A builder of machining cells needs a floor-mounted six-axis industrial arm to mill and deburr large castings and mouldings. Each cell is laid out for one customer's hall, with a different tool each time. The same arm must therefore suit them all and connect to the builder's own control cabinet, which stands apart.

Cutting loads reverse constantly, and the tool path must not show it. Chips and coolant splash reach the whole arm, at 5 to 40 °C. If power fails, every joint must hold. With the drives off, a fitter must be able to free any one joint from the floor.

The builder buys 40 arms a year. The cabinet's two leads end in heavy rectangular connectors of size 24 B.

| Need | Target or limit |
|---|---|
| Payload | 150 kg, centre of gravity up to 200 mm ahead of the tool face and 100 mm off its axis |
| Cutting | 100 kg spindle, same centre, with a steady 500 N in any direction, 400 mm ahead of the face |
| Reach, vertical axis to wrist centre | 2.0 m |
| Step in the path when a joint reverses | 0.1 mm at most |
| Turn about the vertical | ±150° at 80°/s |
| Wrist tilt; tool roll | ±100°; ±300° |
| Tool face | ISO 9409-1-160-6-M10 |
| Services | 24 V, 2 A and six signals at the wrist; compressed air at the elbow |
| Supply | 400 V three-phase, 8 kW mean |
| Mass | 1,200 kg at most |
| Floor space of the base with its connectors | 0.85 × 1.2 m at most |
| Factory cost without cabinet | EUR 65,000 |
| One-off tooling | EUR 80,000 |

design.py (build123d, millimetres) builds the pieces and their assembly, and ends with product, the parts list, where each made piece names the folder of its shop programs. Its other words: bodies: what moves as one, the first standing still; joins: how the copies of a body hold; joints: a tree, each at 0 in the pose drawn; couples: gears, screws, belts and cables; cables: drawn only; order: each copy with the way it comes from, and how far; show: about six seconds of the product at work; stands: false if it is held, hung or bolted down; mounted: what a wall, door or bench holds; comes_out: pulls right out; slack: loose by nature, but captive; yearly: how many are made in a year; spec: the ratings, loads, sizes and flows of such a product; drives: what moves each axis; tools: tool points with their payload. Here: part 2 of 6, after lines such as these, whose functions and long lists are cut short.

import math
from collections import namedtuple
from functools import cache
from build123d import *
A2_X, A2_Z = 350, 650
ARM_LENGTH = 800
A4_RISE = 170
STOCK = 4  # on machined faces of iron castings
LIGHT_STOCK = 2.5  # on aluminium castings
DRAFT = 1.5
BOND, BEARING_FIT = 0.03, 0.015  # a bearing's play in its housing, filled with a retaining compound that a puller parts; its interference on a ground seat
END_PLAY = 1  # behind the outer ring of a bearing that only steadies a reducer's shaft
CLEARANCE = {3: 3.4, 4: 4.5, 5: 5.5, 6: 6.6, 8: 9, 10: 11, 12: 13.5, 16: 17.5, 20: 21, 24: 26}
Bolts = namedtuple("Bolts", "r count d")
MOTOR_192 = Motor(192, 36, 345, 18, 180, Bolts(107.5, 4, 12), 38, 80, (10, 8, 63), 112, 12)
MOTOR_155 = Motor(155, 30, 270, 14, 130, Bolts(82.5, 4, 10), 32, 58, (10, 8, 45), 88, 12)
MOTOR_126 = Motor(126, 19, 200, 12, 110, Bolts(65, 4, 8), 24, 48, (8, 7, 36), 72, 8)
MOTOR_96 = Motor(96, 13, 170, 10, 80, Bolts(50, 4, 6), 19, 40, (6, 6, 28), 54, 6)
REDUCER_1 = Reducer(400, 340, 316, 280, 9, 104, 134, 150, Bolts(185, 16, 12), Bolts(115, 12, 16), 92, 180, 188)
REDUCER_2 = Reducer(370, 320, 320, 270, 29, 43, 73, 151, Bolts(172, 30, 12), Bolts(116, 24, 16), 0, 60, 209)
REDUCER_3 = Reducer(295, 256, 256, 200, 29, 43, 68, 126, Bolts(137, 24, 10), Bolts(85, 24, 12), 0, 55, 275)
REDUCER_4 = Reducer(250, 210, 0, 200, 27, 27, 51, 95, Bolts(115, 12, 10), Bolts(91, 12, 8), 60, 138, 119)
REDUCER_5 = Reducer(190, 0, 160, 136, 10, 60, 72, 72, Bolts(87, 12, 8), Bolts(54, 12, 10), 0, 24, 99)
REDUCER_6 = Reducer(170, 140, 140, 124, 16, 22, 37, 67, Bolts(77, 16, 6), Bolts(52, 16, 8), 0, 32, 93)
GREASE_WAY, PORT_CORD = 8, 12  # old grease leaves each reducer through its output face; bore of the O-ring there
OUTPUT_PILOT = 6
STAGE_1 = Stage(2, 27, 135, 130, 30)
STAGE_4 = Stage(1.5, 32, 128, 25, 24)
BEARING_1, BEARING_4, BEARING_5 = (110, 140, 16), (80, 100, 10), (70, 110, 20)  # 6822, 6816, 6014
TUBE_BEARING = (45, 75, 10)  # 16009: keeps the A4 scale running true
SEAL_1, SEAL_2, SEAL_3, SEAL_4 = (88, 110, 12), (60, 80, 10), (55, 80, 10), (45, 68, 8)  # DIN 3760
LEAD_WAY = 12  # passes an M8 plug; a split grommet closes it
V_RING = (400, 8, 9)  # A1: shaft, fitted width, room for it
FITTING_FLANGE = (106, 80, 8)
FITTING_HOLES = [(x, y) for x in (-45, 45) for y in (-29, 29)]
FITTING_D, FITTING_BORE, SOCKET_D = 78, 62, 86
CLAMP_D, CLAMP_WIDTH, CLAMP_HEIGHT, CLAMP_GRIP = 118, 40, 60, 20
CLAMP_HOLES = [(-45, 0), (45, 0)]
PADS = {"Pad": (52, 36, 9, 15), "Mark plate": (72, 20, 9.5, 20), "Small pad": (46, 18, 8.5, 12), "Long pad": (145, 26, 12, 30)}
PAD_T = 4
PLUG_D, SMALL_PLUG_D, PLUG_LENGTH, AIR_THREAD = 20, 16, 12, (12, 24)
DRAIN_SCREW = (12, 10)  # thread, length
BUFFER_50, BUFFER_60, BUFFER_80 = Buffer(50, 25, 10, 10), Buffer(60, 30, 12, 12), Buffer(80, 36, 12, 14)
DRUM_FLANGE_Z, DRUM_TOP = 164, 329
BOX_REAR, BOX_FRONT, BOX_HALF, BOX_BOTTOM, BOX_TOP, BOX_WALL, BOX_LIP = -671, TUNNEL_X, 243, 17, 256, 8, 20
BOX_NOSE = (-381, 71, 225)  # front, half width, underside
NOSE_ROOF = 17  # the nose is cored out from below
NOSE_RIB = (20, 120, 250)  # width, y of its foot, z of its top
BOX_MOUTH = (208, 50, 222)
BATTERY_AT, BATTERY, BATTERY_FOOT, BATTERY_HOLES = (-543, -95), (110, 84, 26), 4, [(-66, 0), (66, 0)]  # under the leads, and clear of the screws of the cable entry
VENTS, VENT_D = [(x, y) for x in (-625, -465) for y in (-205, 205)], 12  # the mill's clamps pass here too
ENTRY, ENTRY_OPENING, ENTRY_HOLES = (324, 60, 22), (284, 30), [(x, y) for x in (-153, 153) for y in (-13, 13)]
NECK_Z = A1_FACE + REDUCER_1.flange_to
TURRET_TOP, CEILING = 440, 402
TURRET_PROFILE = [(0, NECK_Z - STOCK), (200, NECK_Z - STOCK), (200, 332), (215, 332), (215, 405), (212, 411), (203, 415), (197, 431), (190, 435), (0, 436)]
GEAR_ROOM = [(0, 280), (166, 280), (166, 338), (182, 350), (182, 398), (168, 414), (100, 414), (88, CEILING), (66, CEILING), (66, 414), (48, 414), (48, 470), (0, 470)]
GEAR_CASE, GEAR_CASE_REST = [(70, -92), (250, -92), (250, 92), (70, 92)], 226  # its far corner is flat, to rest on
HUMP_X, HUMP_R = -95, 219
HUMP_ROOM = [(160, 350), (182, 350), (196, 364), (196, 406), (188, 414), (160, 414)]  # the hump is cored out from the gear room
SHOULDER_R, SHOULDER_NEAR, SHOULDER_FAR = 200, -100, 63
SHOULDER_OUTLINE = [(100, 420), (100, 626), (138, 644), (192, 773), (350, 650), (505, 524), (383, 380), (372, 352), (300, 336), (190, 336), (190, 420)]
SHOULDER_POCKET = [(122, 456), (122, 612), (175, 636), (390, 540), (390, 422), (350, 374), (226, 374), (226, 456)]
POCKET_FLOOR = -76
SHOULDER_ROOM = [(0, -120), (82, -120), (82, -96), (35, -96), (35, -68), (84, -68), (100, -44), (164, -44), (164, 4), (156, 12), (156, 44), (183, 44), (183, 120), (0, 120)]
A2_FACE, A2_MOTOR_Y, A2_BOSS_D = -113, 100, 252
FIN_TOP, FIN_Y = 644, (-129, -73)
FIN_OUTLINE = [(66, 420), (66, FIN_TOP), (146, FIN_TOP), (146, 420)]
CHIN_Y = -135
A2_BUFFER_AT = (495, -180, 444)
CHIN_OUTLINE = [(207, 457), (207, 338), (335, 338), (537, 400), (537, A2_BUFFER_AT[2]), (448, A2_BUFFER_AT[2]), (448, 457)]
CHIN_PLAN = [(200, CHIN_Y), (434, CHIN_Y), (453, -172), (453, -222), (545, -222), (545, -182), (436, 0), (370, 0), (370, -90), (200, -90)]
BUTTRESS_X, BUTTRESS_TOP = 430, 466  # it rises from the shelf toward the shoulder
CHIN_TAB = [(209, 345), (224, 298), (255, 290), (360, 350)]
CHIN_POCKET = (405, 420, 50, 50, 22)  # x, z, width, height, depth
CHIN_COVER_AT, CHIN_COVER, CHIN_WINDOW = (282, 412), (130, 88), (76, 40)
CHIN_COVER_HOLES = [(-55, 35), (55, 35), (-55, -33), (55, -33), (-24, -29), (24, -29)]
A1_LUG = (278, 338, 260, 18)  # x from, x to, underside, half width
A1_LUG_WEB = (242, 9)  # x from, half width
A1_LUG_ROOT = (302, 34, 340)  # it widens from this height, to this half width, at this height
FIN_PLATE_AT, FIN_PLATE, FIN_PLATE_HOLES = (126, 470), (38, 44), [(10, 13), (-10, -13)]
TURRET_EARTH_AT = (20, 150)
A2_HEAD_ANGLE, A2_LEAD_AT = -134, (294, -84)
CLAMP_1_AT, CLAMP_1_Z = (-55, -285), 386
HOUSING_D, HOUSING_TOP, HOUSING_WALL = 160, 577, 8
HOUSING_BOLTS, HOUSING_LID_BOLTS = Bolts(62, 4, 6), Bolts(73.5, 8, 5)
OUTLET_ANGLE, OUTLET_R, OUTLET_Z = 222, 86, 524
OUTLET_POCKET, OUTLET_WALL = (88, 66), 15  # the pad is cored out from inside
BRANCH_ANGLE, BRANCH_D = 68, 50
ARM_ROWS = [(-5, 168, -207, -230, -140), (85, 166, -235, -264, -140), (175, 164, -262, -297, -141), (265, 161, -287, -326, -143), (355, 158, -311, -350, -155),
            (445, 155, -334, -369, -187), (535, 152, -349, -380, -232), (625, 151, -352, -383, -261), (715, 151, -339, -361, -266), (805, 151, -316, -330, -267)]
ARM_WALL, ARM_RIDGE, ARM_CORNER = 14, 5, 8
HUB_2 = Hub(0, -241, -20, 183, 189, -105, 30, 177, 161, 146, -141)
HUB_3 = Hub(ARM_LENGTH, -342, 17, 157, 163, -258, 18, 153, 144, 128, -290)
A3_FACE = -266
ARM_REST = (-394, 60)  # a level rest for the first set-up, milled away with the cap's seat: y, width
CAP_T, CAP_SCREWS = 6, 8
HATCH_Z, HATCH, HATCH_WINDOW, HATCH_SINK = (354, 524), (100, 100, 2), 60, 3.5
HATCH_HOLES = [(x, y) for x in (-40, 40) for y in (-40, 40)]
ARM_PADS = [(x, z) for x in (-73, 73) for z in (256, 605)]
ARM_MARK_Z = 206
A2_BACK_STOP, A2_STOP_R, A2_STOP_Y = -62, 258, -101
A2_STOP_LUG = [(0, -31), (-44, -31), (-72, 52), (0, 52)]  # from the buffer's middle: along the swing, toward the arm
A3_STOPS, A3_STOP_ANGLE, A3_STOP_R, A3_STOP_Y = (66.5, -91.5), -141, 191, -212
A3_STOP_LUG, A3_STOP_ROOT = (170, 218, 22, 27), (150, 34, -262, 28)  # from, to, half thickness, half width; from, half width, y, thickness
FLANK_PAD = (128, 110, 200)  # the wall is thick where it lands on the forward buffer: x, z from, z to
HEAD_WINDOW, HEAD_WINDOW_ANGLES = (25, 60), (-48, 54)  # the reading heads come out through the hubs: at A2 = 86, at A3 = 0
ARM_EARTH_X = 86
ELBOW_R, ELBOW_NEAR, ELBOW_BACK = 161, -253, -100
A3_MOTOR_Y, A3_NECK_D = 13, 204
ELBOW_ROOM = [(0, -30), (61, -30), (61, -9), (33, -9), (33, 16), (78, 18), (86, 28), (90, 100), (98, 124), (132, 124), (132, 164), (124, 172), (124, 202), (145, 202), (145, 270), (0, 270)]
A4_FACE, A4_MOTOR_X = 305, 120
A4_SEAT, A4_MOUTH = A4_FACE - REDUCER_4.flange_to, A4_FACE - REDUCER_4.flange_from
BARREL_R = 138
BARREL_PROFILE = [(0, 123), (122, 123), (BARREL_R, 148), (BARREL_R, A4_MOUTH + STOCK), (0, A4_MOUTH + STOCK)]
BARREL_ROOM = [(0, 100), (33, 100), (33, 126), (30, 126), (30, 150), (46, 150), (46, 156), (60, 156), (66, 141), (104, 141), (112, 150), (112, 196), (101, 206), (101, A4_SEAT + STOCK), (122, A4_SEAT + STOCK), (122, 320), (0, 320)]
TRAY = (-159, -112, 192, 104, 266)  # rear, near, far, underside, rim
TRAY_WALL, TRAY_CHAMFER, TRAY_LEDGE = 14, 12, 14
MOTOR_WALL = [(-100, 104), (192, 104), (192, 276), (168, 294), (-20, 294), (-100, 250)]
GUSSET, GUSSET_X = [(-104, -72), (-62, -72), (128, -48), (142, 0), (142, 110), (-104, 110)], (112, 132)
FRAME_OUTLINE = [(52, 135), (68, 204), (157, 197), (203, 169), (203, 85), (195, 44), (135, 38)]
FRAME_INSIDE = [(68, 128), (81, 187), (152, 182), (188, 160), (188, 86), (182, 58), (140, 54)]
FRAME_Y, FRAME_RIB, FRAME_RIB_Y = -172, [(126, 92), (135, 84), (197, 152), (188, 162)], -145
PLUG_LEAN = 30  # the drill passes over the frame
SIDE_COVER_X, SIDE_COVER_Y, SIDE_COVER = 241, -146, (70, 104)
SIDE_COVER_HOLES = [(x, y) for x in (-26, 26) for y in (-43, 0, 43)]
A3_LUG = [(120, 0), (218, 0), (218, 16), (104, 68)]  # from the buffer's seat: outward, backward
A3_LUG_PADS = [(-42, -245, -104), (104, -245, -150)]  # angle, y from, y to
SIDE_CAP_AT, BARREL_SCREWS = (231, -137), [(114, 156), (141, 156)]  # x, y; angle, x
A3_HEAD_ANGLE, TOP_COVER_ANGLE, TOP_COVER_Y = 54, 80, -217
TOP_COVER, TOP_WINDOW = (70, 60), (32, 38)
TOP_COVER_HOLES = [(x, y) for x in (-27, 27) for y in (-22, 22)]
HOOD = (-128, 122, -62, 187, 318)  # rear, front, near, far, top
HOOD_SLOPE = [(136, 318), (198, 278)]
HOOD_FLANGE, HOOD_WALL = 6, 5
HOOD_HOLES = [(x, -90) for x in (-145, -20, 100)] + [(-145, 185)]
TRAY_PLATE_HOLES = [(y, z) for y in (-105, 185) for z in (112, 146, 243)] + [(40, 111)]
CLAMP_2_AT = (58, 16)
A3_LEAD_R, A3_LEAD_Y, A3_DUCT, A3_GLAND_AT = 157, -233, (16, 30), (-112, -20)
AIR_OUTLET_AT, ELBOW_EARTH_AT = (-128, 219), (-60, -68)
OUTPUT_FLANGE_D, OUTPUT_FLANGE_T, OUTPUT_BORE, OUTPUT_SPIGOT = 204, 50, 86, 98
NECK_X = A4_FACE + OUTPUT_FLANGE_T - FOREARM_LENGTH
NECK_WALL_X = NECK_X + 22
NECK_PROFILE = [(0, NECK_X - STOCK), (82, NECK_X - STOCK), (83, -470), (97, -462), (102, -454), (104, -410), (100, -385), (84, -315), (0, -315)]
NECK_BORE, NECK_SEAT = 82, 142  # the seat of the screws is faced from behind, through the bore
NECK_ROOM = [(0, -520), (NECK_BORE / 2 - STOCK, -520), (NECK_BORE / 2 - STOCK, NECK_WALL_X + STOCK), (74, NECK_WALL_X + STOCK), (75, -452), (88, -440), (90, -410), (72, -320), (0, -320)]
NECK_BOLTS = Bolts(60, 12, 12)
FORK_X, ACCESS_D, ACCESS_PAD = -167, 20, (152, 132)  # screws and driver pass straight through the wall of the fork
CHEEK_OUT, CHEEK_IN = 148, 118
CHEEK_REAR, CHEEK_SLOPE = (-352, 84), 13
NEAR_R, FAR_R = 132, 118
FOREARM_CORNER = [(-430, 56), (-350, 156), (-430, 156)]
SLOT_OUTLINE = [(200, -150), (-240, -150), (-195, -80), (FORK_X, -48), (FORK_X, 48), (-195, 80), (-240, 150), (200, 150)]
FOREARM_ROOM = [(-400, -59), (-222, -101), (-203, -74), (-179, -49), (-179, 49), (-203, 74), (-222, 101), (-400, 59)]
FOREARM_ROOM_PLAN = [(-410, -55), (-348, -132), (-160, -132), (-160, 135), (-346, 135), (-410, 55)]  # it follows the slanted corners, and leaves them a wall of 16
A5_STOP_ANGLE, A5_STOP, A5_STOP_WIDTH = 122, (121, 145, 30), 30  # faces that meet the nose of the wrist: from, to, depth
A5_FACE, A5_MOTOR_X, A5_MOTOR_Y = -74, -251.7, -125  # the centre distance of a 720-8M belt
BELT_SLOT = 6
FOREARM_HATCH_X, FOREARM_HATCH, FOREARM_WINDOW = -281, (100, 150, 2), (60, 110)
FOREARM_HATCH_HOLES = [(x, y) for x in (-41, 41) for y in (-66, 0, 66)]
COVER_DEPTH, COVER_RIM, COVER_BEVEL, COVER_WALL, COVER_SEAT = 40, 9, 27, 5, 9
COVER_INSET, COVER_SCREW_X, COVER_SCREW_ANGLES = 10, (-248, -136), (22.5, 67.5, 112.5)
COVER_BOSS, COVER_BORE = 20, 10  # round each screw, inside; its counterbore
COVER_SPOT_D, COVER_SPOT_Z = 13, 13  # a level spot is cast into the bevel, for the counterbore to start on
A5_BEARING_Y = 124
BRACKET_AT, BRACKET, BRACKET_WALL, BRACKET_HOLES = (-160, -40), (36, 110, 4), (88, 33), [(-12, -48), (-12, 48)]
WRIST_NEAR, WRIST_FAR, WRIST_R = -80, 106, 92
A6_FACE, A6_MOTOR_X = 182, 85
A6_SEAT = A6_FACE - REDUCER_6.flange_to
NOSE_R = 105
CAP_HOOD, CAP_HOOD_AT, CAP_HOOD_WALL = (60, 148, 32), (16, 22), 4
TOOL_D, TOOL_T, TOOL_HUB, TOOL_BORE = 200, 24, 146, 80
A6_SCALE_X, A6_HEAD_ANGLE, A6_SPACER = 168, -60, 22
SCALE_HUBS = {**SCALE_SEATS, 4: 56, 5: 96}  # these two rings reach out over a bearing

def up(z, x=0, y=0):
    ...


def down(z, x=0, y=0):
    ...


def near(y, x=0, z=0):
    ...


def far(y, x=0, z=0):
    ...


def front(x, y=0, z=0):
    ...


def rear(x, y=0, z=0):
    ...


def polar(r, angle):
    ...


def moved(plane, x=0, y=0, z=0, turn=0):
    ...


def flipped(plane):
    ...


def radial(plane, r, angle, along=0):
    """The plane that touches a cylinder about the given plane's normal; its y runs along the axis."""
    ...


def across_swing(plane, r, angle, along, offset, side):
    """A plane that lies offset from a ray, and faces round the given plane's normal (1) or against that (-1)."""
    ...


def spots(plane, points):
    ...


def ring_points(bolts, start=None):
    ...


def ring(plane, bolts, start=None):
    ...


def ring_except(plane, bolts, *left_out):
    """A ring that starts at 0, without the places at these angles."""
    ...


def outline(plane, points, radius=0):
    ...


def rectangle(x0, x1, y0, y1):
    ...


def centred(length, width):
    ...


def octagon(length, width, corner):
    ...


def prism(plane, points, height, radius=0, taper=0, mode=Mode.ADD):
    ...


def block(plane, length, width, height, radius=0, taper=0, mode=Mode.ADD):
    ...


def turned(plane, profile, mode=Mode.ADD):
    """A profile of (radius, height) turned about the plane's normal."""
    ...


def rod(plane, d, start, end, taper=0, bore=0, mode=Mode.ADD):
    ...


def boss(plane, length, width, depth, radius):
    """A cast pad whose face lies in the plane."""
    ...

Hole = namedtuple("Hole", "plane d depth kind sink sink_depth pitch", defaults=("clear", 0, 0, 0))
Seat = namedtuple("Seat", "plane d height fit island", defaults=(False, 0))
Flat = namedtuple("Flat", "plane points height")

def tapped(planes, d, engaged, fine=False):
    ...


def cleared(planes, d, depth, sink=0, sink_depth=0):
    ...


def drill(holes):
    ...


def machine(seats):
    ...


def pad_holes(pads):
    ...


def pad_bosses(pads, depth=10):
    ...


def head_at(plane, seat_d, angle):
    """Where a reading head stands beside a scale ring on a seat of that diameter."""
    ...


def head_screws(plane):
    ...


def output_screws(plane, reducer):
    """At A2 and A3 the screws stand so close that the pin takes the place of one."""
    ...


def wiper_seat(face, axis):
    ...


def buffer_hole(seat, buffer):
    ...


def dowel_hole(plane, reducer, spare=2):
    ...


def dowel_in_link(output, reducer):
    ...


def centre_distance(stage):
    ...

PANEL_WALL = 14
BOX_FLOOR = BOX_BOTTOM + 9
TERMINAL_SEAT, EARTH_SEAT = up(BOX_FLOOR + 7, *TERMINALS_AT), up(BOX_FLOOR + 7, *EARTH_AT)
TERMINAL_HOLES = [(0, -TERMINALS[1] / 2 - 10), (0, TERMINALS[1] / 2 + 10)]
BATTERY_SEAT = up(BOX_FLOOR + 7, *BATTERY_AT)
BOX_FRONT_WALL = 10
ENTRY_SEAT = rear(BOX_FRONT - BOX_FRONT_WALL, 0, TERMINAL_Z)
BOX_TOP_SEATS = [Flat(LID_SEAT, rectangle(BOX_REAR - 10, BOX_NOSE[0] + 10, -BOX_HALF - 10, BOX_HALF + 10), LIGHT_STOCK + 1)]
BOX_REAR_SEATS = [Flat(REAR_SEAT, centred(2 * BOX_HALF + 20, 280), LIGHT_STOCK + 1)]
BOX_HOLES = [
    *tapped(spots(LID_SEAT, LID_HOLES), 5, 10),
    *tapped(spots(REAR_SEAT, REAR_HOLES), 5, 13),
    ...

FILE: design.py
@cache
def box_casting():
    nose, nose_half, nose_z = BOX_NOSE
    top, back = BOX_TOP + LIGHT_STOCK, BOX_REAR - LIGHT_STOCK
    with BuildPart() as casting:
        prism(front(back), rectangle(-BOX_HALF, BOX_HALF, BOX_BOTTOM, top), BOX_FRONT - back)
        fillet(casting.edges().filter_by(Axis.Z), 5)
        prism(near(nose_half), rectangle(BOX_FRONT - 5, nose, nose_z, top), 2 * nose_half)
        width, foot, rib_top = NOSE_RIB
        prism(rear(nose), [(-foot, nose_z), (foot, nose_z), (foot, nose_z + 4), (nose_half, rib_top), (-nose_half, rib_top), (-foot, nose_z + 4)], width)
        prism(down(BOX_TOP - NOSE_ROOF), rectangle(BOX_FRONT + 1, nose - BOX_WALL, BOX_WALL - nose_half, nose_half - BOX_WALL), BOX_TOP - NOSE_ROOF - nose_z, 4, mode=Mode.SUBTRACT)
        prism(up(BOX_FLOOR), rectangle(BOX_REAR + 12, BOX_FRONT - BOX_FRONT_WALL, PANEL_WALL - BOX_HALF, BOX_HALF - BOX_WALL), BOX_TOP - 16 - BOX_FLOOR, 8, mode=Mode.SUBTRACT)
        prism(up(BOX_TOP - 30), rectangle(BOX_REAR + BOX_LIP, BOX_FRONT - BOX_LIP, BOX_LIP - BOX_HALF, BOX_HALF - BOX_LIP), 40, 12, mode=Mode.SUBTRACT)
        prism(front(back - 1), rectangle(-BOX_MOUTH[0], BOX_MOUTH[0], *BOX_MOUTH[1:]), 30, 12, mode=Mode.SUBTRACT)
        block(flipped(ENTRY_SEAT), *ENTRY_OPENING, BOX_FRONT_WALL + 1, 8, mode=Mode.SUBTRACT)
        for seat in (*spots(TERMINAL_SEAT, TERMINAL_HOLES), *spots(BATTERY_SEAT, BATTERY_HOLES), EARTH_SEAT):
            rod(seat, 28, -8, 0)
        for seat in spots(up(0), VENTS):
            rod(seat, VENT_D, 0, BOX_FLOOR + 1, mode=Mode.SUBTRACT)
    return casting.part


@cache
def make_box():
    with BuildPart() as box:
        add(box_casting())
        machine(BOX_TOP_SEATS + BOX_REAR_SEATS)
        drill(BOX_HOLES)
    return box.part


# ================================================================ turret
A1_MOTOR_SEAT = moved(up(TURRET_TOP, *polar(centre_distance(STAGE_1), STAGE_1.angle)), turn=STAGE_1.angle)
A2_OUTPUT = near(A2_FACE, A2_X, A2_Z)
A2_CASE_SEAT = moved(A2_OUTPUT, z=-REDUCER_2.flange_to)
A2_MOTOR_SEAT = far(A2_MOTOR_Y, A2_X, A2_Z)
CHIN_SEAT = near(CHIN_Y, *CHIN_COVER_AT)
A2_BUFFER_SEAT = up(A2_BUFFER_AT[2], *A2_BUFFER_AT[:2])
FIN_PLATE_SEAT = near(FIN_Y[0], *FIN_PLATE_AT)  # the plate covers the place for a transport bracket
A2_LEAD_WAY = down(CHIN_COVER_AT[1] + 5 + CHIN_WINDOW[1] / 2, *A2_LEAD_AT)
TURRET_EARTH_SEAT = up(TURRET_TOP, *TURRET_EARTH_AT)
CLAMP_1_SEAT = moved(near(CLAMP_1_AT[1] + CLAMP_HEIGHT, CLAMP_1_AT[0], CLAMP_1_Z), turn=90)
TURRET_PADS = [("Long pad", moved(near(FIN_Y[0], 84, 560), turn=90)), ("Pad", near(-A1_LUG[3], A1_LUG[0] + 29, A1_LUG[2] + 21))]
TURRET_PLUGS = [up(TURRET_TOP - 2, -150, -20), radial(up(0), 218, 55, 364), *(far(SHOULDER_FAR + 4, A2_X, A2_Z + z) for z in (145, -145))]  # an inlet and a vent on the motor side of each reducer
TURRET_UNDER_SEATS = [
    Seat(down(NECK_Z), 408, STOCK + 1),
    Seat(down(NECK_Z + 33), REDUCER_1.body_d, 33, True),
    Seat(down(CEILING + BEARING_1[2] + END_PLAY), BEARING_1[1] + BOND, BEARING_1[2] + END_PLAY, True),
    Seat(down(CEILING + BEARING_1[2] + 3), BEARING_1[1] - 12, 4),
]
TURRET_TOP_SEATS = [
    Flat(up(TURRET_TOP), [(-285, 40), (-90, -90), (32, -90), (92, -30), (92, 285), (-285, 285)], STOCK + 1),
    Seat(up(TURRET_TOP - SEAL_1[2]), SEAL_1[1], SEAL_1[2], True),
    Seat(moved(A1_MOTOR_SEAT, z=-8), MOTOR_155.spigot, 8, True),
]
TURRET_NEAR_SEATS = [
    Seat(A2_CASE_SEAT, REDUCER_2.flange_d + 4, 62),
    wiper_seat(near(SHOULDER_NEAR, A2_X, A2_Z), 2),
    Seat(moved(A2_CASE_SEAT, z=-34), REDUCER_2.body_d, 34, True),
    Flat(CLAMP_1_SEAT, centred(CLAMP_D, CLAMP_WIDTH + 10), STOCK + 1),
]
TURRET_FAR_SEATS = [
    Seat(A2_MOTOR_SEAT, A2_BOSS_D + 10, STOCK + 1),
    Seat(moved(A2_MOTOR_SEAT, z=-8), MOTOR_192.spigot, 8, True),
    Seat(moved(A2_MOTOR_SEAT, z=-8 - SEAL_2[2]), SEAL_2[1], SEAL_2[2], True),
]
TURRET_HOLES = [
    *tapped(ring(down(NECK_Z), REDUCER_1.case_bolts), 12, 20),
    *tapped(ring(A1_MOTOR_SEAT, MOTOR_155.bolts), 10, 16),
    *tapped(ring(up(TURRET_TOP), HOUSING_BOLTS), 6, 10),
    *tapped(ring(A2_CASE_SEAT, REDUCER_2.case_bolts), 12, 20),
    *tapped(ring(A2_MOTOR_SEAT, MOTOR_192.bolts), 12, 17),
    *tapped(spots(CHIN_SEAT, CHIN_COVER_HOLES), 6, 9),
    *buffer_hole(A2_BUFFER_SEAT, BUFFER_80),
    *tapped(spots(FIN_PLATE_SEAT, FIN_PLATE_HOLES), 6, 9),
    *tapped([TURRET_EARTH_SEAT], 6, 8),
    *tapped(spots(CLAMP_1_SEAT, CLAMP_HOLES), 6, 10),
    *tapped(TURRET_PLUGS, PLUG_D, PLUG_LENGTH, fine=True), *(Hole(seat, GREASE_WAY, 42) for seat in TURRET_PLUGS),
    *pad_holes(TURRET_PADS),
]


@cache
def turret_casting():
    parting = near(0)
    with BuildPart() as casting:
        with BuildPart() as shoulder:
            with BuildSketch(parting) as side:
                add(outline(Plane.XY, SHOULDER_OUTLINE))
                with Locations((A2_X, A2_Z)):
                    Circle(SHOULDER_R + 2)
            extrude(side.sketch, -SHOULDER_NEAR, dir=(0, -1, 0), taper=1.2)
            extrude(side.sketch, SHOULDER_FAR, dir=(0, 1, 0), taper=1.2)
            with BuildPart():
                prism(near(0), CHIN_OUTLINE, 300, 4)
                prism(front(BUTTRESS_X), [(CHIN_Y, A2_BUFFER_AT[2]), (SHOULDER_NEAR, BUTTRESS_TOP), (0, BUTTRESS_TOP), (0, A2_BUFFER_AT[2])], 100)
                prism(up(300), CHIN_PLAN, 200, 4, mode=Mode.INTERSECT)
            with BuildPart(mode=Mode.SUBTRACT):
                prism(near(POCKET_FLOOR + 200), SHOULDER_POCKET, 200, 10)
                rod(near(0, A2_X, A2_Z), 2 * SHOULDER_R - 4, -150, 150, mode=Mode.SUBTRACT)
        turned(up(0), TURRET_PROFILE)
        with BuildPart():
            rod(up(0), 2 * HUMP_R, 372, TURRET_TOP - 2)
            prism(up(360), rectangle(HUMP_X, 300, -300, 300), 100, mode=Mode.SUBTRACT)
        prism(moved(up(338), turn=STAGE_1.angle), GEAR_CASE, TURRET_TOP + STOCK - 338, 36)
        split(bisect_by=far(GEAR_CASE_REST), keep=Keep.BOTTOM)
        rod(up(420), HOUSING_D + 8, 0, TURRET_TOP + STOCK - 420)
        rod(far(SHOULDER_FAR - 5, A2_X, A2_Z), A2_BOSS_D, 0, A2_MOTOR_Y + STOCK - SHOULDER_FAR + 5, 4)
        prism(near(FIN_Y[1]), FIN_OUTLINE, FIN_Y[1] - FIN_Y[0], 6)
        prism(near(CHIN_Y + 28), CHIN_TAB, 28, 6)
        prism(near(A1_LUG[3]), rectangle(*A1_LUG[:3], 350), 2 * A1_LUG[3], 4)
        prism(near(A1_LUG_WEB[1]), rectangle(A1_LUG_WEB[0], A1_LUG[0] + 10, A1_LUG[2] + 4, 350), 2 * A1_LUG_WEB[1], 4)
        neck, half, root = A1_LUG_ROOT
        prism(front(A1_LUG[0] + 1), [(-A1_LUG[3] + 1, neck), (A1_LUG[3] - 1, neck), (half, root), (half, 350), (-half, 350), (-half, root)], A1_LUG[1] - A1_LUG[0] - 2)
        boss(moved(CLAMP_1_SEAT, z=STOCK), CLAMP_D - 14, CLAMP_WIDTH, 44 + STOCK, 6)
        for seat in TURRET_PLUGS[1:]:
            rod(seat, 36, -10, 0)
        rod(TURRET_EARTH_SEAT, 26, -10, STOCK)
        x, z, width, height, depth = CHIN_POCKET
        block(near(CHIN_Y + depth, x, z), width, height, depth + 1, 5, mode=Mode.SUBTRACT)
        block(flipped(moved(CHIN_SEAT, 0, 5, 1)), *CHIN_WINDOW, 70, 10, mode=Mode.SUBTRACT)
        rod(A2_LEAD_WAY, LEAD_WAY, -50, 1, mode=Mode.SUBTRACT)
        rod(up(DRUM_TOP), V_RING[0] + 2 * V_RING[2], 0, V_RING[1], bore=V_RING[0], mode=Mode.SUBTRACT)
        turned(up(0), GEAR_ROOM, Mode.SUBTRACT)
        with BuildPart(mode=Mode.SUBTRACT):
            turned(up(0), HUMP_ROOM)
            prism(up(340), rectangle(HUMP_X - 20, 300, -300, 300), 100, mode=Mode.SUBTRACT)
        turned(A1_MOTOR_SEAT, [(0, -100), (22, -100), (30, -84), (66, -84), (66, -36), (56, -28), (56, -4), (61, -4), (61, 10), (0, 10)], Mode.SUBTRACT)
        turned(near(0, A2_X, A2_Z), SHOULDER_ROOM, Mode.SUBTRACT)
    return casting.part


@cache
def make_turret():
    with BuildPart() as turret:
        add(turret_casting())
        machine(TURRET_UNDER_SEATS + TURRET_TOP_SEATS + TURRET_NEAR_SEATS + TURRET_FAR_SEATS)
        drill(TURRET_HOLES)
    return turret.part


OUTLET_SEAT = radial(up(0), OUTLET_R, OUTLET_ANGLE, OUTLET_Z)
BRANCH_SEAT = radial(up(0), HOUSING_D / 2 + 2, BRANCH_ANGLE, OUTLET_Z + 6)
HOUSING_FLANGE = 10
HOUSING_SEATS = [Seat(up(HOUSING_TOP), 2 * OUTLET_R + 40, LIGHT_STOCK + 1), Seat(down(TURRET_TOP), 2 * OUTLET_R + 40, LIGHT_STOCK + 1)]
HOUSING_HOLES = [
    *cleared(ring(down(TURRET_TOP), HOUSING_BOLTS), 6, HOUSING_FLANGE + 1),
    *tapped(ring(up(HOUSING_TOP), HOUSING_LID_BOLTS), 5, 9),
    *tapped(spots(OUTLET_SEAT, FITTING_HOLES), 6, 8),
]


@cache
def housing_casting():
    r, bottom, top = HOUSING_D / 2, TURRET_TOP - LIGHT_STOCK, HOUSING_TOP + LIGHT_STOCK
    inner, floor = r - HOUSING_WALL, TURRET_TOP + HOUSING_FLANGE
    with BuildPart() as casting:
        rod(up(0), HOUSING_D + 3, bottom, top, 1.1)
        boss(OUTLET_SEAT, FITTING_FLANGE[0] + 2, FITTING_FLANGE[1] + 2, 30, 8)
        rod(BRANCH_SEAT, BRANCH_D + 14, -12, 0)
        turned(up(0), [(0, bottom - 1), (50, bottom - 1), (50, floor), (inner, floor), (inner - 2, top - 26), (inner - 4.5, top - 18), (inner - 4.5, top + 1), (0, top + 1)], Mode.SUBTRACT)
        block(flipped(moved(OUTLET_SEAT, z=-OUTLET_WALL)), *OUTLET_POCKET, 30, 6, mode=Mode.SUBTRACT)
        rod(OUTLET_SEAT, FITTING_BORE, -45, 1, mode=Mode.SUBTRACT)
        rod(BRANCH_SEAT, BRANCH_D, -30, 1, mode=Mode.SUBTRACT)
    return casting.part


@cache
def make_cable_housing():
    with BuildPart() as housing:
        add(housing_casting())
        machine(HOUSING_SEATS)
        drill(HOUSING_HOLES)
    return housing.part


# ================================================================ lower arm
def arm_section(row, wall=0):
    z, half, edge, crown, inner = row
    half, edge, crown, inner = half - wall, edge + wall * 0.8, crown + wall, inner - wall
    with BuildSketch(up(z)) as section:
        with BuildLine():
            ThreePointArc((-half, edge), (0, crown), (half, edge))
            Polyline((half, edge), (half, inner), (0, inner + ARM_RIDGE), (-half, inner), (-half, edge))
        make_face()
        fillet([v for v in section.vertices() if abs(v.X) > 1], ARM_CORNER)
    return section.sketch


def arm_row(z):
    """The section's sizes at any height, on smooth curves through the evenly spaced rows."""
    step, last = ARM_ROWS[1][0] - ARM_ROWS[0][0], len(ARM_ROWS) - 1
    k = min(int((z - ARM_ROWS[0][0]) / step), last - 1)
    t = (z - ARM_ROWS[k][0]) / step
    return [z] + [b + t * (c - a + t * (2 * a - 5 * b + 4 * c - d + t * (3 * (b - c) + d - a))) / 2 for a, b, c, d in list(zip(*(ARM_ROWS[min(max(i, 0), last)] for i in range(k - 1, k + 3))))[1:]]


def arm_sections(wall=0):
    first, last = ARM_ROWS[0][0], ARM_ROWS[-1][0]
    return [arm_section(arm_row(first + (last - first) * k / 18), wall) for k in range(19)]


def arm_face(x, z, proud):
    """The plane that touches the crowned outer face."""
    def y(x, z):
        _, half, edge, crown, _ = arm_row(z)
        return crown + (edge - crown) * (x / half) ** 2
    along_x = Vector(2, y(x + 1, z) - y(x - 1, z), 0)
    along_z = Vector(0, y(x, z + 20) - y(x, z - 20), 40)
    return Plane((x, y(x, z), z), along_x, along_x.cross(along_z)).offset(proud)


def cap_seat(hub):
    return Plane(near(hub.seat_y, 0, hub.z).location * Rot(-hub.tilt, 0, 0))


def cap_points(hub):
    return [(x, y / math.cos(math.radians(hub.tilt))) for x, y in ring_points(Bolts(hub.screw_r, CAP_SCREWS, 6), 0)]


HUBS = [(HUB_2, REDUCER_2, A2_FACE), (HUB_3, REDUCER_3, A3_FACE)]
HUB_MARK_SEAT = moved(front(HUB_2.collar_r - PAD_T - 1, HUB_2.face_y - HUB_2.collar / 2), turn=90)
HATCH_SEATS = [arm_face(0, z, -HATCH_SINK) for z in HATCH_Z]
LOWER_ARM_PADS = [*(("Pad", arm_face(x, z, 1.5)) for x, z in ARM_PADS), ("Mark plate", arm_face(0, ARM_MARK_Z, 1)),
                  ("Mark plate", HUB_MARK_SEAT)]
A2_STOP_RAY, A2_STOP_OFFSET = 180 + A2_BACK_STOP, A2_Z - FIN_TOP - BUFFER_60.height
A2_STOP_SEAT = across_swing(near(0), A2_STOP_R, A2_STOP_RAY, -A2_STOP_Y, A2_STOP_OFFSET, 1)
ARM_EARTH_SEAT = moved(near(HUB_2.wall_y, ARM_EARTH_X), turn=90)
ARM_INNER_SEATS = [
    *(s for hub, reducer, face in HUBS for s in (Seat(far(hub.face_y, 0, hub.z), 2 * hub.collar_r + 6, STOCK + 1), Seat(far(face, 0, hub.z), reducer.out_d, hub.face_y - face, True))),
]
ARM_OUTER_SEATS = [Seat(near(hub.wall_y, 0, hub.z), 2 * (reducer.out_bolts.r + reducer.out_bolts.d), STOCK + 1) for hub, reducer, _ in HUBS]
ARM_CAP_SEATS = [Flat(cap_seat(hub), centred(2 * hub.r + 10, 2 * hub.r + 34), height) for hub, height in ((HUB_2, STOCK + 2), (HUB_3, 26))]
ARM_HOLES = [
    *(h for hub, reducer, face in HUBS for h in cleared(output_screws(far(face, 0, hub.z), reducer), reducer.out_bolts.d, face - hub.wall_y + 1)),
    *(h for hub, _, _ in HUBS for h in tapped(spots(cap_seat(hub), cap_points(hub)), 6, 10)),
    *(h for seat in HATCH_SEATS for h in tapped(spots(seat, HATCH_HOLES), 6, 16)),
    *(dowel_in_link(near(face, 0, hub.z), reducer) for hub, reducer, face in HUBS),
    *buffer_hole(A2_STOP_SEAT, BUFFER_60),
    *tapped([ARM_EARTH_SEAT], 6, 8),
    *pad_holes(LOWER_ARM_PADS),
]


def hub_barrel(hub, r, inner_y, sink):
    """A cylinder about the joint's axis, from inner_y to the slanted seat of its cap."""
    with BuildPart() as barrel:
        rod(near(inner_y, 0, hub.z), 2 * r, 0, 300)
        split(bisect_by=cap_seat(hub).offset(-sink), keep=Keep.BOTTOM)
    return barrel.part


@cache
def arm_room():
    with BuildPart() as room:
        loft(arm_sections(ARM_WALL))
        for hub, _, _ in HUBS:
            rod(near(hub.wall_y - STOCK, 0, hub.z), 2 * hub.collar_r + 10, -60, 0, mode=Mode.SUBTRACT)
            with BuildPart(mode=Mode.SUBTRACT):
                rod(near(hub.wall_y, 0, hub.z), 2 * hub.r + 12, 0, 300)
                split(bisect_by=cap_seat(hub).offset(-18), keep=Keep.TOP)
            add(hub_barrel(hub, hub.r - 18, hub.wall_y - STOCK, 18))
            rod(near(hub.wall_y - STOCK, 0, hub.z), 2 * hub.opening_r, 0, 200)
            rod(near(hub.face_y, 0, hub.z), hub.opening_r, -20, 60)
        prism(near(0), rectangle(FLANK_PAD[0], HUB_2.r, *FLANK_PAD[1:]), 400, 10, mode=Mode.SUBTRACT)
        block(moved(near(0), *polar(A2_STOP_R, A2_STOP_RAY - 12), turn=A2_STOP_RAY), 110, 130, 172, 10, mode=Mode.SUBTRACT)
        for (hub, reducer, _), angle in zip(HUBS, HEAD_WINDOW_ANGLES):
            block(moved(head_at(near(hub.face_y + 20, 0, hub.z), reducer.out_d, angle), -1, 4), *HEAD_WINDOW, hub.face_y + 30 - hub.wall_y, 5)
    return room.part


@cache
def arm_casting():
    with BuildPart() as casting:
        loft(arm_sections())
        for hub, reducer, face in HUBS:
            add(hub_barrel(hub, hub.r, hub.face_y - 5, -STOCK))
            rod(near(hub.face_y + STOCK, 0, hub.z), 2 * hub.collar_r, 0, hub.collar + STOCK)
            rod(far(face + STOCK, 0, hub.z), reducer.out_d - 2 * STOCK, 0, 20, mode=Mode.SUBTRACT)
        with BuildPart():
            rod(near(HUB_3.seat_y, 0, HUB_3.z), 2 * HUB_3.r - 2, 0, HUB_3.seat_y - ARM_REST[0], bore=2 * HUB_3.opening_r + 2)
            split(bisect_by=up(HUB_3.z - HUB_3.r + ARM_REST[1]), keep=Keep.BOTTOM)
        start, end, thick, wide = A3_STOP_LUG
        root, root_half, root_y, root_t = A3_STOP_ROOT
        prism(moved(near(A3_STOP_Y + wide, 0, ARM_LENGTH), turn=A3_STOP_ANGLE), rectangle(start, end, -thick, thick), A3_STOP_Y + wide - root_y + 1, 4)
        prism(moved(near(root_y, 0, ARM_LENGTH), turn=A3_STOP_ANGLE), [(root, -root_half), (end + 2, -thick - 2), (end + 2, root_half), (root, 2 * root_half)], root_t, 6)
        prism(moved(radial(near(0), A2_STOP_R - 32, A2_STOP_RAY, -A2_STOP_Y), A2_STOP_OFFSET), A2_STOP_LUG, 64, 4)
        pad_bosses(LOWER_ARM_PADS[:-1])
        block(HUB_MARK_SEAT, 110, PADS["Mark plate"][1] + 3, 10, mode=Mode.SUBTRACT)
        add(arm_room(), mode=Mode.SUBTRACT)
        for seat in HATCH_SEATS:
            block(seat, HATCH[0] + 2, HATCH[1] + 2, 10, 9, mode=Mode.SUBTRACT)
            block(flipped(seat), HATCH_WINDOW, HATCH_WINDOW, 25, 12, mode=Mode.SUBTRACT)
    return casting.part


@cache
def make_lower_arm():
    with BuildPart() as arm:
        add(arm_casting())
        machine(ARM_INNER_SEATS + ARM_OUTER_SEATS + ARM_CAP_SEATS)
        drill(ARM_HOLES)
    return arm.part


# ================================================================ elbow
A3_AXIS, A4_AXIS = near(0), front(0, 0, A4_RISE)
A3_OUTPUT = near(A3_FACE)
A3_CASE_SEAT = moved(A3_OUTPUT, z=-REDUCER_3.flange_to)
A3_MOTOR_SEAT = far(A3_MOTOR_Y)
A4_OUTPUT = moved(A4_AXIS, z=A4_FACE)
A4_PINION = polar(centre_distance(STAGE_4), STAGE_4.angle)
A4_MOTOR_SEAT = rear(A4_MOTOR_X, A4_PINION[0], A4_RISE + A4_PINION[1])
A4_REAR = rear(A4_MOTOR_X, 0, A4_RISE)
A4_HEAD = head_at(A4_REAR, SCALE_HUBS[4], 0)
A4_BEARING_X = 146
SIDE_COVER_SEAT = near(SIDE_COVER_Y, SIDE_COVER_X, A4_RISE)
TOP_COVER_SEAT = radial(A3_AXIS, ELBOW_R + 7, TOP_COVER_ANGLE, -TOP_COVER_Y)
A3_DUCT_AXIS = moved(near(0), *polar(A3_LEAD_R, TOP_COVER_ANGLE))
A3_BUFFER_SEATS = [across_swing(A3_AXIS, A3_STOP_R, A3_STOP_ANGLE + stop, -A3_STOP_Y, side * (A3_STOP_LUG[2] + BUFFER_50.height), -side) for stop, side in zip(A3_STOPS, (1, -1))]
SIDE_CAP_SEAT = up(A4_RISE + SIDE_COVER[1] / 2 + 1, *SIDE_CAP_AT)
BARREL_SCREW_SEATS = [radial(A4_AXIS, BARREL_R, angle, x) for angle, x in BARREL_SCREWS]
AIR_OUTLET_SEAT = far(TRAY[2], *AIR_OUTLET_AT)
ELBOW_EARTH_SEAT = moved(up(TRAY[3] + TRAY_WALL + 5, *ELBOW_EARTH_AT), turn=180)
A3_GLAND_SEAT = up(TRAY[3] + TRAY_WALL, *A3_GLAND_AT)
TRAY_RIM, TRAY_END = up(TRAY[4]), rear(TRAY[0])
TRAY_SCREWS = [rear(TRAY[0], y, z) for y, z in TRAY_PLATE_HOLES]
ELBOW_PADS = [("Mark plate", near(TRAY[1] - 1, 0, 238)), ("Small pad", moved(near(TRAY[1] - 1, -140, 228), turn=90)),
              ("Small pad", radial(A4_AXIS, BARREL_R + 2, 145, 193)), ("Mark plate", radial(A3_AXIS, ELBOW_R + 1, 0, 241))]
BRIGHT_PLUGS = [radial(A4_AXIS, BARREL_R + 3, 141, 235), Plane(radial(A3_AXIS, ELBOW_R + 10, 47, 156).location * Rot(-PLUG_LEAN, 0, 0)), radial(A3_AXIS, 134, 0, 53)]
BLACK_PLUGS = [radial(A4_AXIS, BARREL_R + 3, 218, 235), radial(A4_AXIS, BARREL_R + 3, 152, 145), radial(A3_AXIS, ELBOW_R + 4, 0, 180), radial(A4_AXIS, BARREL_R + 3, 270, 172)]
ELBOW_NEAR_SEATS = [Seat(A3_CASE_SEAT, REDUCER_3.flange_d + 3, 60), wiper_seat(near(ELBOW_NEAR), 3), Seat(moved(A3_CASE_SEAT, z=-32), REDUCER_3.body_d, 32, True)]
ELBOW_FAR_SEATS = [
    Seat(A3_MOTOR_SEAT, A3_NECK_D + 2, STOCK + 1),
    Seat(moved(A3_MOTOR_SEAT, z=-8), MOTOR_155.spigot, 8, True),
    Seat(moved(A3_MOTOR_SEAT, z=-8 - SEAL_3[2]), SEAL_3[1], SEAL_3[2], True),
]

ELBOW_FRONT_SEATS = [
    Seat(moved(A4_AXIS, z=A4_MOUTH), 2 * BARREL_R + 60, STOCK + 1),
    Seat(moved(A4_AXIS, z=A4_SEAT), REDUCER_4.flange_d + 2, A4_MOUTH - A4_SEAT + 1),
    Seat(moved(A4_AXIS, z=200), REDUCER_4.body_d, A4_SEAT - 200, True),
    Seat(moved(A4_AXIS, z=A4_BEARING_X - END_PLAY), BEARING_4[1] + BOND, BEARING_4[2] + END_PLAY, True),
    Seat(moved(A4_AXIS, z=A4_BEARING_X - 3), BEARING_4[1] - 8, 4),
]
ELBOW_REAR_SEATS = [
    Flat(TRAY_END, rectangle(-TRAY[2] - 10, -TRAY[1] + 10, TRAY[3] - 10, TRAY[4] + 10), STOCK + 1),
    Flat(A4_MOTOR_SEAT, octagon(MOTOR_126.side + 8, MOTOR_126.side + 8, 20), STOCK + 1),
    Flat(A4_REAR, centred(136, 98), STOCK + 1),
    Seat(moved(A4_MOTOR_SEAT, z=-7), MOTOR_126.spigot, 7, True),
    Seat(moved(A4_REAR, z=-TUBE_BEARING[2]), TUBE_BEARING[1] + BOND, TUBE_BEARING[2], True),
    Seat(moved(A4_REAR, z=-SEAL_4[2] - TUBE_BEARING[2] - 1), SEAL_4[1], SEAL_4[2] + 1, True),
]
ELBOW_HOLES = [
    *tapped(ring(A3_CASE_SEAT, REDUCER_3.case_bolts), 10, 20),
    *tapped(ring(A3_MOTOR_SEAT, MOTOR_155.bolts), 10, 16),
    *tapped(ring(moved(A4_AXIS, z=A4_SEAT), REDUCER_4.case_bolts), 10, 14),
    *tapped(ring(A4_MOTOR_SEAT, MOTOR_126.bolts), 8, 12),
    *tapped(head_screws(A4_HEAD), 4, 7),
    *tapped(spots(TRAY_RIM, HOOD_HOLES), 6, 10),
    *tapped(TRAY_SCREWS, 5, 8),
    *tapped(spots(SIDE_COVER_SEAT, SIDE_COVER_HOLES), 6, 9),
    *tapped(spots(TOP_COVER_SEAT, TOP_COVER_HOLES), 6, 9),
    *(hole for seat in A3_BUFFER_SEATS for hole in buffer_hole(seat, BUFFER_50)),
    *tapped([SIDE_CAP_SEAT], *DRAIN_SCREW, fine=True), *tapped(BARREL_SCREW_SEATS, 5, 8),
    *tapped([AIR_OUTLET_SEAT], AIR_THREAD[0], TRAY_WALL, fine=True),
    *tapped([ELBOW_EARTH_SEAT], 6, 8),
    *tapped(BRIGHT_PLUGS + BLACK_PLUGS, SMALL_PLUG_D, PLUG_LENGTH, fine=True),
    *(Hole(seat, GREASE_WAY, 54) for seat in BRIGHT_PLUGS[1:]), *(Hole(seat, GREASE_WAY, 42) for seat in BLACK_PLUGS[1::2]),  # an inlet and a vent for each reducer; the other plugs blank fixing holes
    *pad_holes(ELBOW_PADS),
    *tapped([A3_GLAND_SEAT], PLUG_D, TRAY_WALL + 1, fine=True),
]


@cache
def elbow_casting():
    back, near_y, far_y, under, rim = TRAY
    with BuildPart() as casting:
        with BuildPart():
            prism(near(-92), FRAME_OUTLINE, -92 - FRAME_Y, 6)
            prism(near(-108), FRAME_INSIDE, 80, 8, mode=Mode.SUBTRACT)
            prism(near(-100), FRAME_RIB, -100 - FRAME_RIB_Y)
        turned(A3_AXIS, [(0, -ELBOW_BACK), (ELBOW_R - 6, -ELBOW_BACK), (ELBOW_R + 1, 8 - ELBOW_BACK), (ELBOW_R, -ELBOW_NEAR), (0, -ELBOW_NEAR)])
        rod(far(ELBOW_BACK - 5), A3_NECK_D + 12, 0, A3_MOTOR_Y + STOCK - ELBOW_BACK + 5, 3)
        prism(far(ELBOW_BACK), rectangle(-45, 45, 85, under + 1), A3_MOTOR_Y - 2 - ELBOW_BACK)
        turned(A4_AXIS, BARREL_PROFILE)
        with BuildPart():
            prism(front(back - STOCK), [(near_y, under), (far_y, under), (far_y, rim), (near_y + TRAY_CHAMFER, rim), (near_y, rim - TRAY_CHAMFER)], 130 - back + STOCK)
            prism(front(back - 10), [(near_y + TRAY_WALL, under + TRAY_WALL), (far_y - TRAY_WALL, under + TRAY_WALL), (far_y - TRAY_WALL, rim + 5), (near_y + TRAY_WALL + TRAY_LEDGE + 2, rim + 5),
                                     (near_y + TRAY_WALL + TRAY_LEDGE + 2, rim - 20), (near_y + TRAY_WALL, rim - 36)], 123 - back + 10, 4, mode=Mode.SUBTRACT)
        prism(front(123), MOTOR_WALL, 18, 8)
        prism(moved(A4_MOTOR_SEAT, z=-10), octagon(MOTOR_126.side + 2, MOTOR_126.side + 2, 20), 10 + STOCK)
        prism(moved(A4_REAR, z=-10), octagon(128, 88, 20), 10 + STOCK)
        turned(A4_MOTOR_SEAT, [(0, -10), (68, -10), (66, -38), (46, -52), (44, -88), (36, -96), (0, -96)])
        prism(front(GUSSET_X[0]), GUSSET, GUSSET_X[1] - GUSSET_X[0], 6)
        boss(SIDE_COVER_SEAT, SIDE_COVER[0] + 2, SIDE_COVER[1] + 2, 26, 6)
        boss(TOP_COVER_SEAT, TOP_COVER[0] + 2, TOP_COVER[1] + 2, 16, 6)
        for stop, side in zip(A3_STOPS, (1, -1)):
            behind = A3_STOP_LUG[2] + BUFFER_50.height
            prism(moved(near(A3_STOP_Y + A3_STOP_LUG[3]), turn=A3_STOP_ANGLE + stop), [(r, side * (behind + t)) for r, t in A3_LUG], 2 * A3_STOP_LUG[3], 4)
        for angle, start, end in A3_LUG_PADS:
            boss(radial(A3_AXIS, ELBOW_R + 15, angle, -(start + end) / 2), 44, end - start, 28, 8)
        rod(A3_DUCT_AXIS, A3_DUCT[1], -near_y - 2, -TOP_COVER_Y - TOP_COVER[1] / 2 - 0.5)
        rod(ELBOW_EARTH_SEAT, 24, -8, 0)
        for seat in BRIGHT_PLUGS + BLACK_PLUGS:
            rod(seat, 32, -34 if seat is BRIGHT_PLUGS[2] else -20, 0)
        pad_bosses(ELBOW_PADS)
        turned(A3_AXIS, ELBOW_ROOM, Mode.SUBTRACT)
        turned(A4_AXIS, BARREL_ROOM, Mode.SUBTRACT)
        turned(A4_MOTOR_SEAT, [(0, 10), (51, 10), (51, -30), (32, -44), (32, -82), (0, -82)], Mode.SUBTRACT)
        block(flipped(moved(SIDE_COVER_SEAT, z=1)), 32, 62, 11, 8, mode=Mode.SUBTRACT)
        block(flipped(moved(TOP_COVER_SEAT, 0, 4, 1)), *TOP_WINDOW, 26, 8, mode=Mode.SUBTRACT)
        rod(A3_DUCT_AXIS, A3_DUCT[0], -near_y - TRAY_WALL - 1, -TOP_COVER_Y, mode=Mode.SUBTRACT)
    return casting.part


@cache
def make_elbow():
    with BuildPart() as elbow:
        add(elbow_casting())
        machine(ELBOW_NEAR_SEATS + ELBOW_FAR_SEATS + ELBOW_FRONT_SEATS + ELBOW_REAR_SEATS)
        drill(ELBOW_HOLES)
    return elbow.part


CLAMP_2_SEAT = up(HOOD[4], *CLAMP_2_AT)
HOOD_SEATS = [Flat(flipped(TRAY_RIM), rectangle(TRAY[0] - 10, HOOD[1] + 10, -TRAY[2] - 10, -TRAY[1] + 10), LIGHT_STOCK + 1)]
HOOD_FIXINGS = [*cleared([down(TRAY[4], x, y) for x, y in HOOD_HOLES], 6, HOOD_FLANGE + 1), *tapped(spots(CLAMP_2_SEAT, CLAMP_HOLES), 6, 15)]


@cache
def hood_casting():
    back, nose, near_y, far_y, top = HOOD
    rim = TRAY[4]
    with BuildPart() as casting:
        prism(up(rim - LIGHT_STOCK), rectangle(TRAY[0], nose, TRAY[1] + TRAY_CHAMFER + 1, TRAY[2]), HOOD_FLANGE + LIGHT_STOCK, 5, DRAFT)
        prism(up(rim + HOOD_FLANGE), rectangle(back, nose - 1, near_y, far_y), top - rim - HOOD_FLANGE, 12, 2)
        fillet(casting.edges().group_by(Axis.Z)[-1], 4)
        prism(front(back - 10), [*HOOD_SLOPE, (far_y + 11, top + 10)], 300, mode=Mode.SUBTRACT)
        with BuildPart(mode=Mode.SUBTRACT):
            prism(up(rim - LIGHT_STOCK), rectangle(back + HOOD_WALL, nose - 1 - HOOD_WALL, near_y + HOOD_WALL, far_y - HOOD_WALL), top - HOOD_WALL - rim + LIGHT_STOCK, 8, 2)
            prism(front(back - 10), [(y - 2 * HOOD_WALL - 2, z) for y, z in HOOD_SLOPE] + [(far_y + 11, top)], 300, mode=Mode.SUBTRACT)
        for seat in spots(CLAMP_2_SEAT, CLAMP_HOLES):
            rod(flipped(seat), 18, 2, 14, 4)
        prism(moved(A4_MOTOR_SEAT, z=-10), octagon(MOTOR_126.side + 8, MOTOR_126.side + 8, 8), 26, mode=Mode.SUBTRACT)
    return casting.part


@cache
def make_hood():
    with BuildPart() as hood:
        add(hood_casting())
        machine(HOOD_SEATS)
        drill(HOOD_FIXINGS)
    return hood.part


# ================================================================ forearm
def cheek_height(x, r):
    return min(r, CHEEK_REAR[1] + (x - CHEEK_REAR[0]) * math.tan(math.radians(CHEEK_SLOPE)))


def cheek_outline(plane, r, inset=0, tail=CHEEK_REAR[0]):
    """A cheek or its cover from the side: round about A5, narrowing to its tail."""
    knee = CHEEK_REAR[0] + (r - CHEEK_REAR[1]) / math.tan(math.radians(CHEEK_SLOPE))
    x, high, end = tail + inset * 0.6, r - inset, cheek_height(tail + inset * 0.6, r) - inset
    with BuildSketch(plane) as sketch:
        with BuildLine():
            Polyline((0, high), (knee, high), (x, end), (x, -end), (knee, -high), (0, -high))
            ThreePointArc((0, -high), (high, 0), (0, high))
        make_face()
        fillet([v for v in sketch.vertices() if v.X < x + 1], 20 - inset / 3)
    return sketch.sketch


def cover_points(r):
    along = [(x, cheek_height(x, r) - COVER_INSET) for x in COVER_SCREW_X]
    round_end = [polar(r - COVER_INSET, a) for a in COVER_SCREW_ANGLES[:2]]
    behind = [(polar(r - COVER_INSET, COVER_SCREW_ANGLES[2])[0], r - COVER_INSET)]
    return [(x, sign * z) for x, z in along + round_end + behind for sign in (1, -1)]


A5_OUTPUT = far(A5_FACE)
A5_CASE_SEAT = near(A5_FACE - REDUCER_5.flange_from)
A5_MOTOR_SEAT = far(A5_MOTOR_Y, A5_MOTOR_X)
A5_HEAD = head_at(far(CHEEK_OUT), SCALE_HUBS[5], 0)
BRACKET_SEAT = far(CHEEK_OUT, *BRACKET_AT)
NECK_FACE = rear(NECK_X)


def neck_screws(plane):
    """None at the top, where the pin stands, or at the bottom: the stops of A5 lie in their way."""
    return ring_except(plane, NECK_BOLTS, 90, 270)


FOREARM_HATCH_SEAT = Plane(up(cheek_height(FOREARM_HATCH_X, NEAR_R) + 1, FOREARM_HATCH_X).location * Rot(0, -CHEEK_SLOPE, 0))
FOREARM_PADS = [("Small pad", moved(near(-104, -438), turn=90))]
CHEEK_FLAT = rectangle(-370, 370, -150, 150)
FOREARM_NEAR_SEATS = [
    Flat(near(-CHEEK_OUT), CHEEK_FLAT, STOCK + 1),
    Seat(A5_CASE_SEAT, REDUCER_5.flange_d + 2, A5_CASE_SEAT.origin.Y + CHEEK_OUT + 1),
    Seat(near(1 - CHEEK_IN), REDUCER_5.nose_d, 1 - CHEEK_IN - A5_CASE_SEAT.origin.Y, True),
]
FOREARM_FAR_SEATS = [
    Flat(far(CHEEK_OUT), CHEEK_FLAT, STOCK + 1),
    Seat(far(A5_BEARING_Y - END_PLAY), BEARING_5[1] + BOND, CHEEK_OUT - A5_BEARING_Y + END_PLAY, True),
    Seat(far(CHEEK_IN - 1), BEARING_5[1] - 7, A5_BEARING_Y - CHEEK_IN + 2),
    Flat(A5_MOTOR_SEAT, octagon(MOTOR_126.side + 10, MOTOR_126.side + 10, 24), STOCK + 0.5),
]
FOREARM_END_SEATS = [
    Seat(NECK_FACE, 170, STOCK + 1),
    Seat(moved(NECK_FACE, z=-OUTPUT_PILOT - 1), OUTPUT_SPIGOT, OUTPUT_PILOT + 1, True),
    Seat(rear(NECK_WALL_X + STOCK + 1), NECK_BORE, NECK_WALL_X - NECK_X),
]
NECK_SCREW_SEAT = Seat(front(NECK_WALL_X), NECK_SEAT, STOCK + 1)
BELT_SLOTS = ring(near(-CHEEK_OUT, A5_MOTOR_X), MOTOR_126.bolts)
FOREARM_HOLES = [
    *cleared(neck_screws(NECK_FACE), NECK_BOLTS.d, NECK_WALL_X - NECK_X + 1),
    *(Hole(p, ACCESS_D, 30) for p in neck_screws(front(FORK_X))),
    dowel_hole(rear(NECK_X, 0, NECK_BOLTS.r), REDUCER_4),
    *tapped(ring(A5_CASE_SEAT, REDUCER_5.case_bolts), 8, 17),
    *tapped([near(-CHEEK_OUT, x, z) for x, z in cover_points(NEAR_R)] + [far(CHEEK_OUT, x, z) for x, z in cover_points(FAR_R)], 5, 7),
    *tapped(head_screws(A5_HEAD) + spots(BRACKET_SEAT, BRACKET_HOLES), 4, 7),
    *tapped(spots(FOREARM_HATCH_SEAT, FOREARM_HATCH_HOLES), 6, 15),
    *pad_holes(FOREARM_PADS),
]


@cache
def forearm_casting():
    outer = CHEEK_OUT + STOCK
    with BuildPart() as casting:
        extrude(cheek_outline(near(0), NEAR_R, tail=-420), outer, dir=(0, -1, 0))
        extrude(cheek_outline(near(0), FAR_R, tail=-420), outer, dir=(0, 1, 0))
        for side in (-1, 1):
            prism(up(-200), [(x, side * y) for x, y in FOREARM_CORNER], 400, mode=Mode.SUBTRACT)
        prism(near(CHEEK_IN), SLOT_OUTLINE, 2 * CHEEK_IN, 20, mode=Mode.SUBTRACT)
        turned(front(0), NECK_PROFILE)
        boss(front(FORK_X), *ACCESS_PAD, 22, 10)
        start, end, depth = A5_STOP
        for side in (-1, 1):
            prism(moved(near(A5_STOP_WIDTH / 2), turn=side * A5_STOP_ANGLE), rectangle(start, end, side * NOSE_R, side * (NOSE_R + depth)), A5_STOP_WIDTH, 3)
        boss(FOREARM_HATCH_SEAT, FOREARM_HATCH[0] + 2, FOREARM_HATCH[1] + 2, 8, 9)
        pad_bosses(FOREARM_PADS)
        turned(front(0), NECK_ROOM, Mode.SUBTRACT)
        with BuildPart(mode=Mode.SUBTRACT):
            prism(near(CHEEK_OUT), FOREARM_ROOM, 2 * CHEEK_OUT, 8)
            prism(up(-NEAR_R), FOREARM_ROOM_PLAN, 2 * NEAR_R, 8, mode=Mode.INTERSECT)
        prism(moved(A5_MOTOR_SEAT, z=-10), octagon(MOTOR_126.side + 2, MOTOR_126.side + 2, 22), 10 + STOCK)
        prism(far(100, A5_MOTOR_X), octagon(140, 140, 17), 60, 8, mode=Mode.SUBTRACT)
        rod(A5_MOTOR_SEAT, MOTOR_126.spigot + BELT_SLOT + 2, -5, 8, mode=Mode.SUBTRACT)
        rod(A5_MOTOR_SEAT, 84, -30, 0, mode=Mode.SUBTRACT)
        block(flipped(moved(FOREARM_HATCH_SEAT, z=1)), *FOREARM_WINDOW, 22, 12, mode=Mode.SUBTRACT)
        rod(near(-100), REDUCER_5.nose_d - 2 * STOCK, 0, 60, mode=Mode.SUBTRACT)
        rod(moved(A5_CASE_SEAT, z=STOCK), REDUCER_5.flange_d + 2 - 2 * STOCK, 0, 30, mode=Mode.SUBTRACT)
        rod(far(100), BEARING_5[1] - 7 - 2 * STOCK, 0, 60, mode=Mode.SUBTRACT)
    return casting.part


@cache
def make_forearm():
    with BuildPart() as forearm:
        add(forearm_casting())
        machine(FOREARM_NEAR_SEATS + FOREARM_FAR_SEATS + FOREARM_END_SEATS + [NECK_SCREW_SEAT])
        with BuildSketch(*BELT_SLOTS):
            SlotCenterToCenter(BELT_SLOT, CLEARANCE[8])
        extrude(amount=-CHEEK_OUT - A5_MOTOR_Y - 1, mode=Mode.SUBTRACT)
        drill(FOREARM_HOLES)
    return forearm.part


COVER_SEATS = [Flat(down(0), CHEEK_FLAT, LIGHT_STOCK + 1)]


def cover_holes(r):
    return cleared(spots(up(COVER_SPOT_Z), cover_points(r)), 5, COVER_SPOT_Z + 1, COVER_BORE, COVER_SPOT_Z - COVER_SEAT)


@cache
def cover_casting(r):
    with BuildPart() as casting:
        loft([cheek_outline(up(z), r, inset) for z, inset in ((-LIGHT_STOCK, 0), (COVER_RIM, 0.6), (COVER_DEPTH, COVER_BEVEL))], ruled=True)
        with BuildPart(mode=Mode.SUBTRACT):
            loft([cheek_outline(up(z), r, inset) for z, inset in ((-LIGHT_STOCK - 1, COVER_WALL + 1), (COVER_RIM - 2, COVER_WALL + 2), (COVER_DEPTH - COVER_WALL, COVER_BEVEL + 3))], ruled=True)
            for x, y in cover_points(r):
                rod(up(-LIGHT_STOCK - 2, x, y), COVER_BOSS, 0, COVER_DEPTH, -2, mode=Mode.SUBTRACT)
        for spot in spots(up(COVER_SPOT_Z), cover_points(r)):
            rod(spot, COVER_SPOT_D, 0, COVER_DEPTH - COVER_SPOT_Z, -3, mode=Mode.SUBTRACT)
    return casting.part


@cache
def make_cover(r):
    with BuildPart() as cover:
        add(cover_casting(r))
        machine(COVER_SEATS)
        drill(cover_holes(r))
    return cover.part


def make_belt_cover():
    return make_cover(NEAR_R)


def make_cable_cover():
    return make_cover(FAR_R)


# ================================================================ wrist body
A6_OUTPUT = front(A6_FACE)
A6_MOTOR_SEAT = rear(A6_MOTOR_X)
A6_HEAD = head_at(front(A6_SEAT), TOOL_HUB, A6_HEAD_ANGLE)
CAP_HOOD_SEAT = up(WRIST_R + 1, *CAP_HOOD_AT)
A6_LEAD_WAY = polar(91, A6_HEAD_ANGLE + 29)
WRIST_FRONT_SEATS = [
    Seat(front(A6_SEAT), 220, STOCK + 1),
    Seat(front(A6_SEAT - 33), REDUCER_6.body_d, 33, True),
    Seat(front(A6_MOTOR_X - STOCK - 1), MOTOR_96.spigot, A6_SEAT - 33 - A6_MOTOR_X + STOCK + 1, True),
]
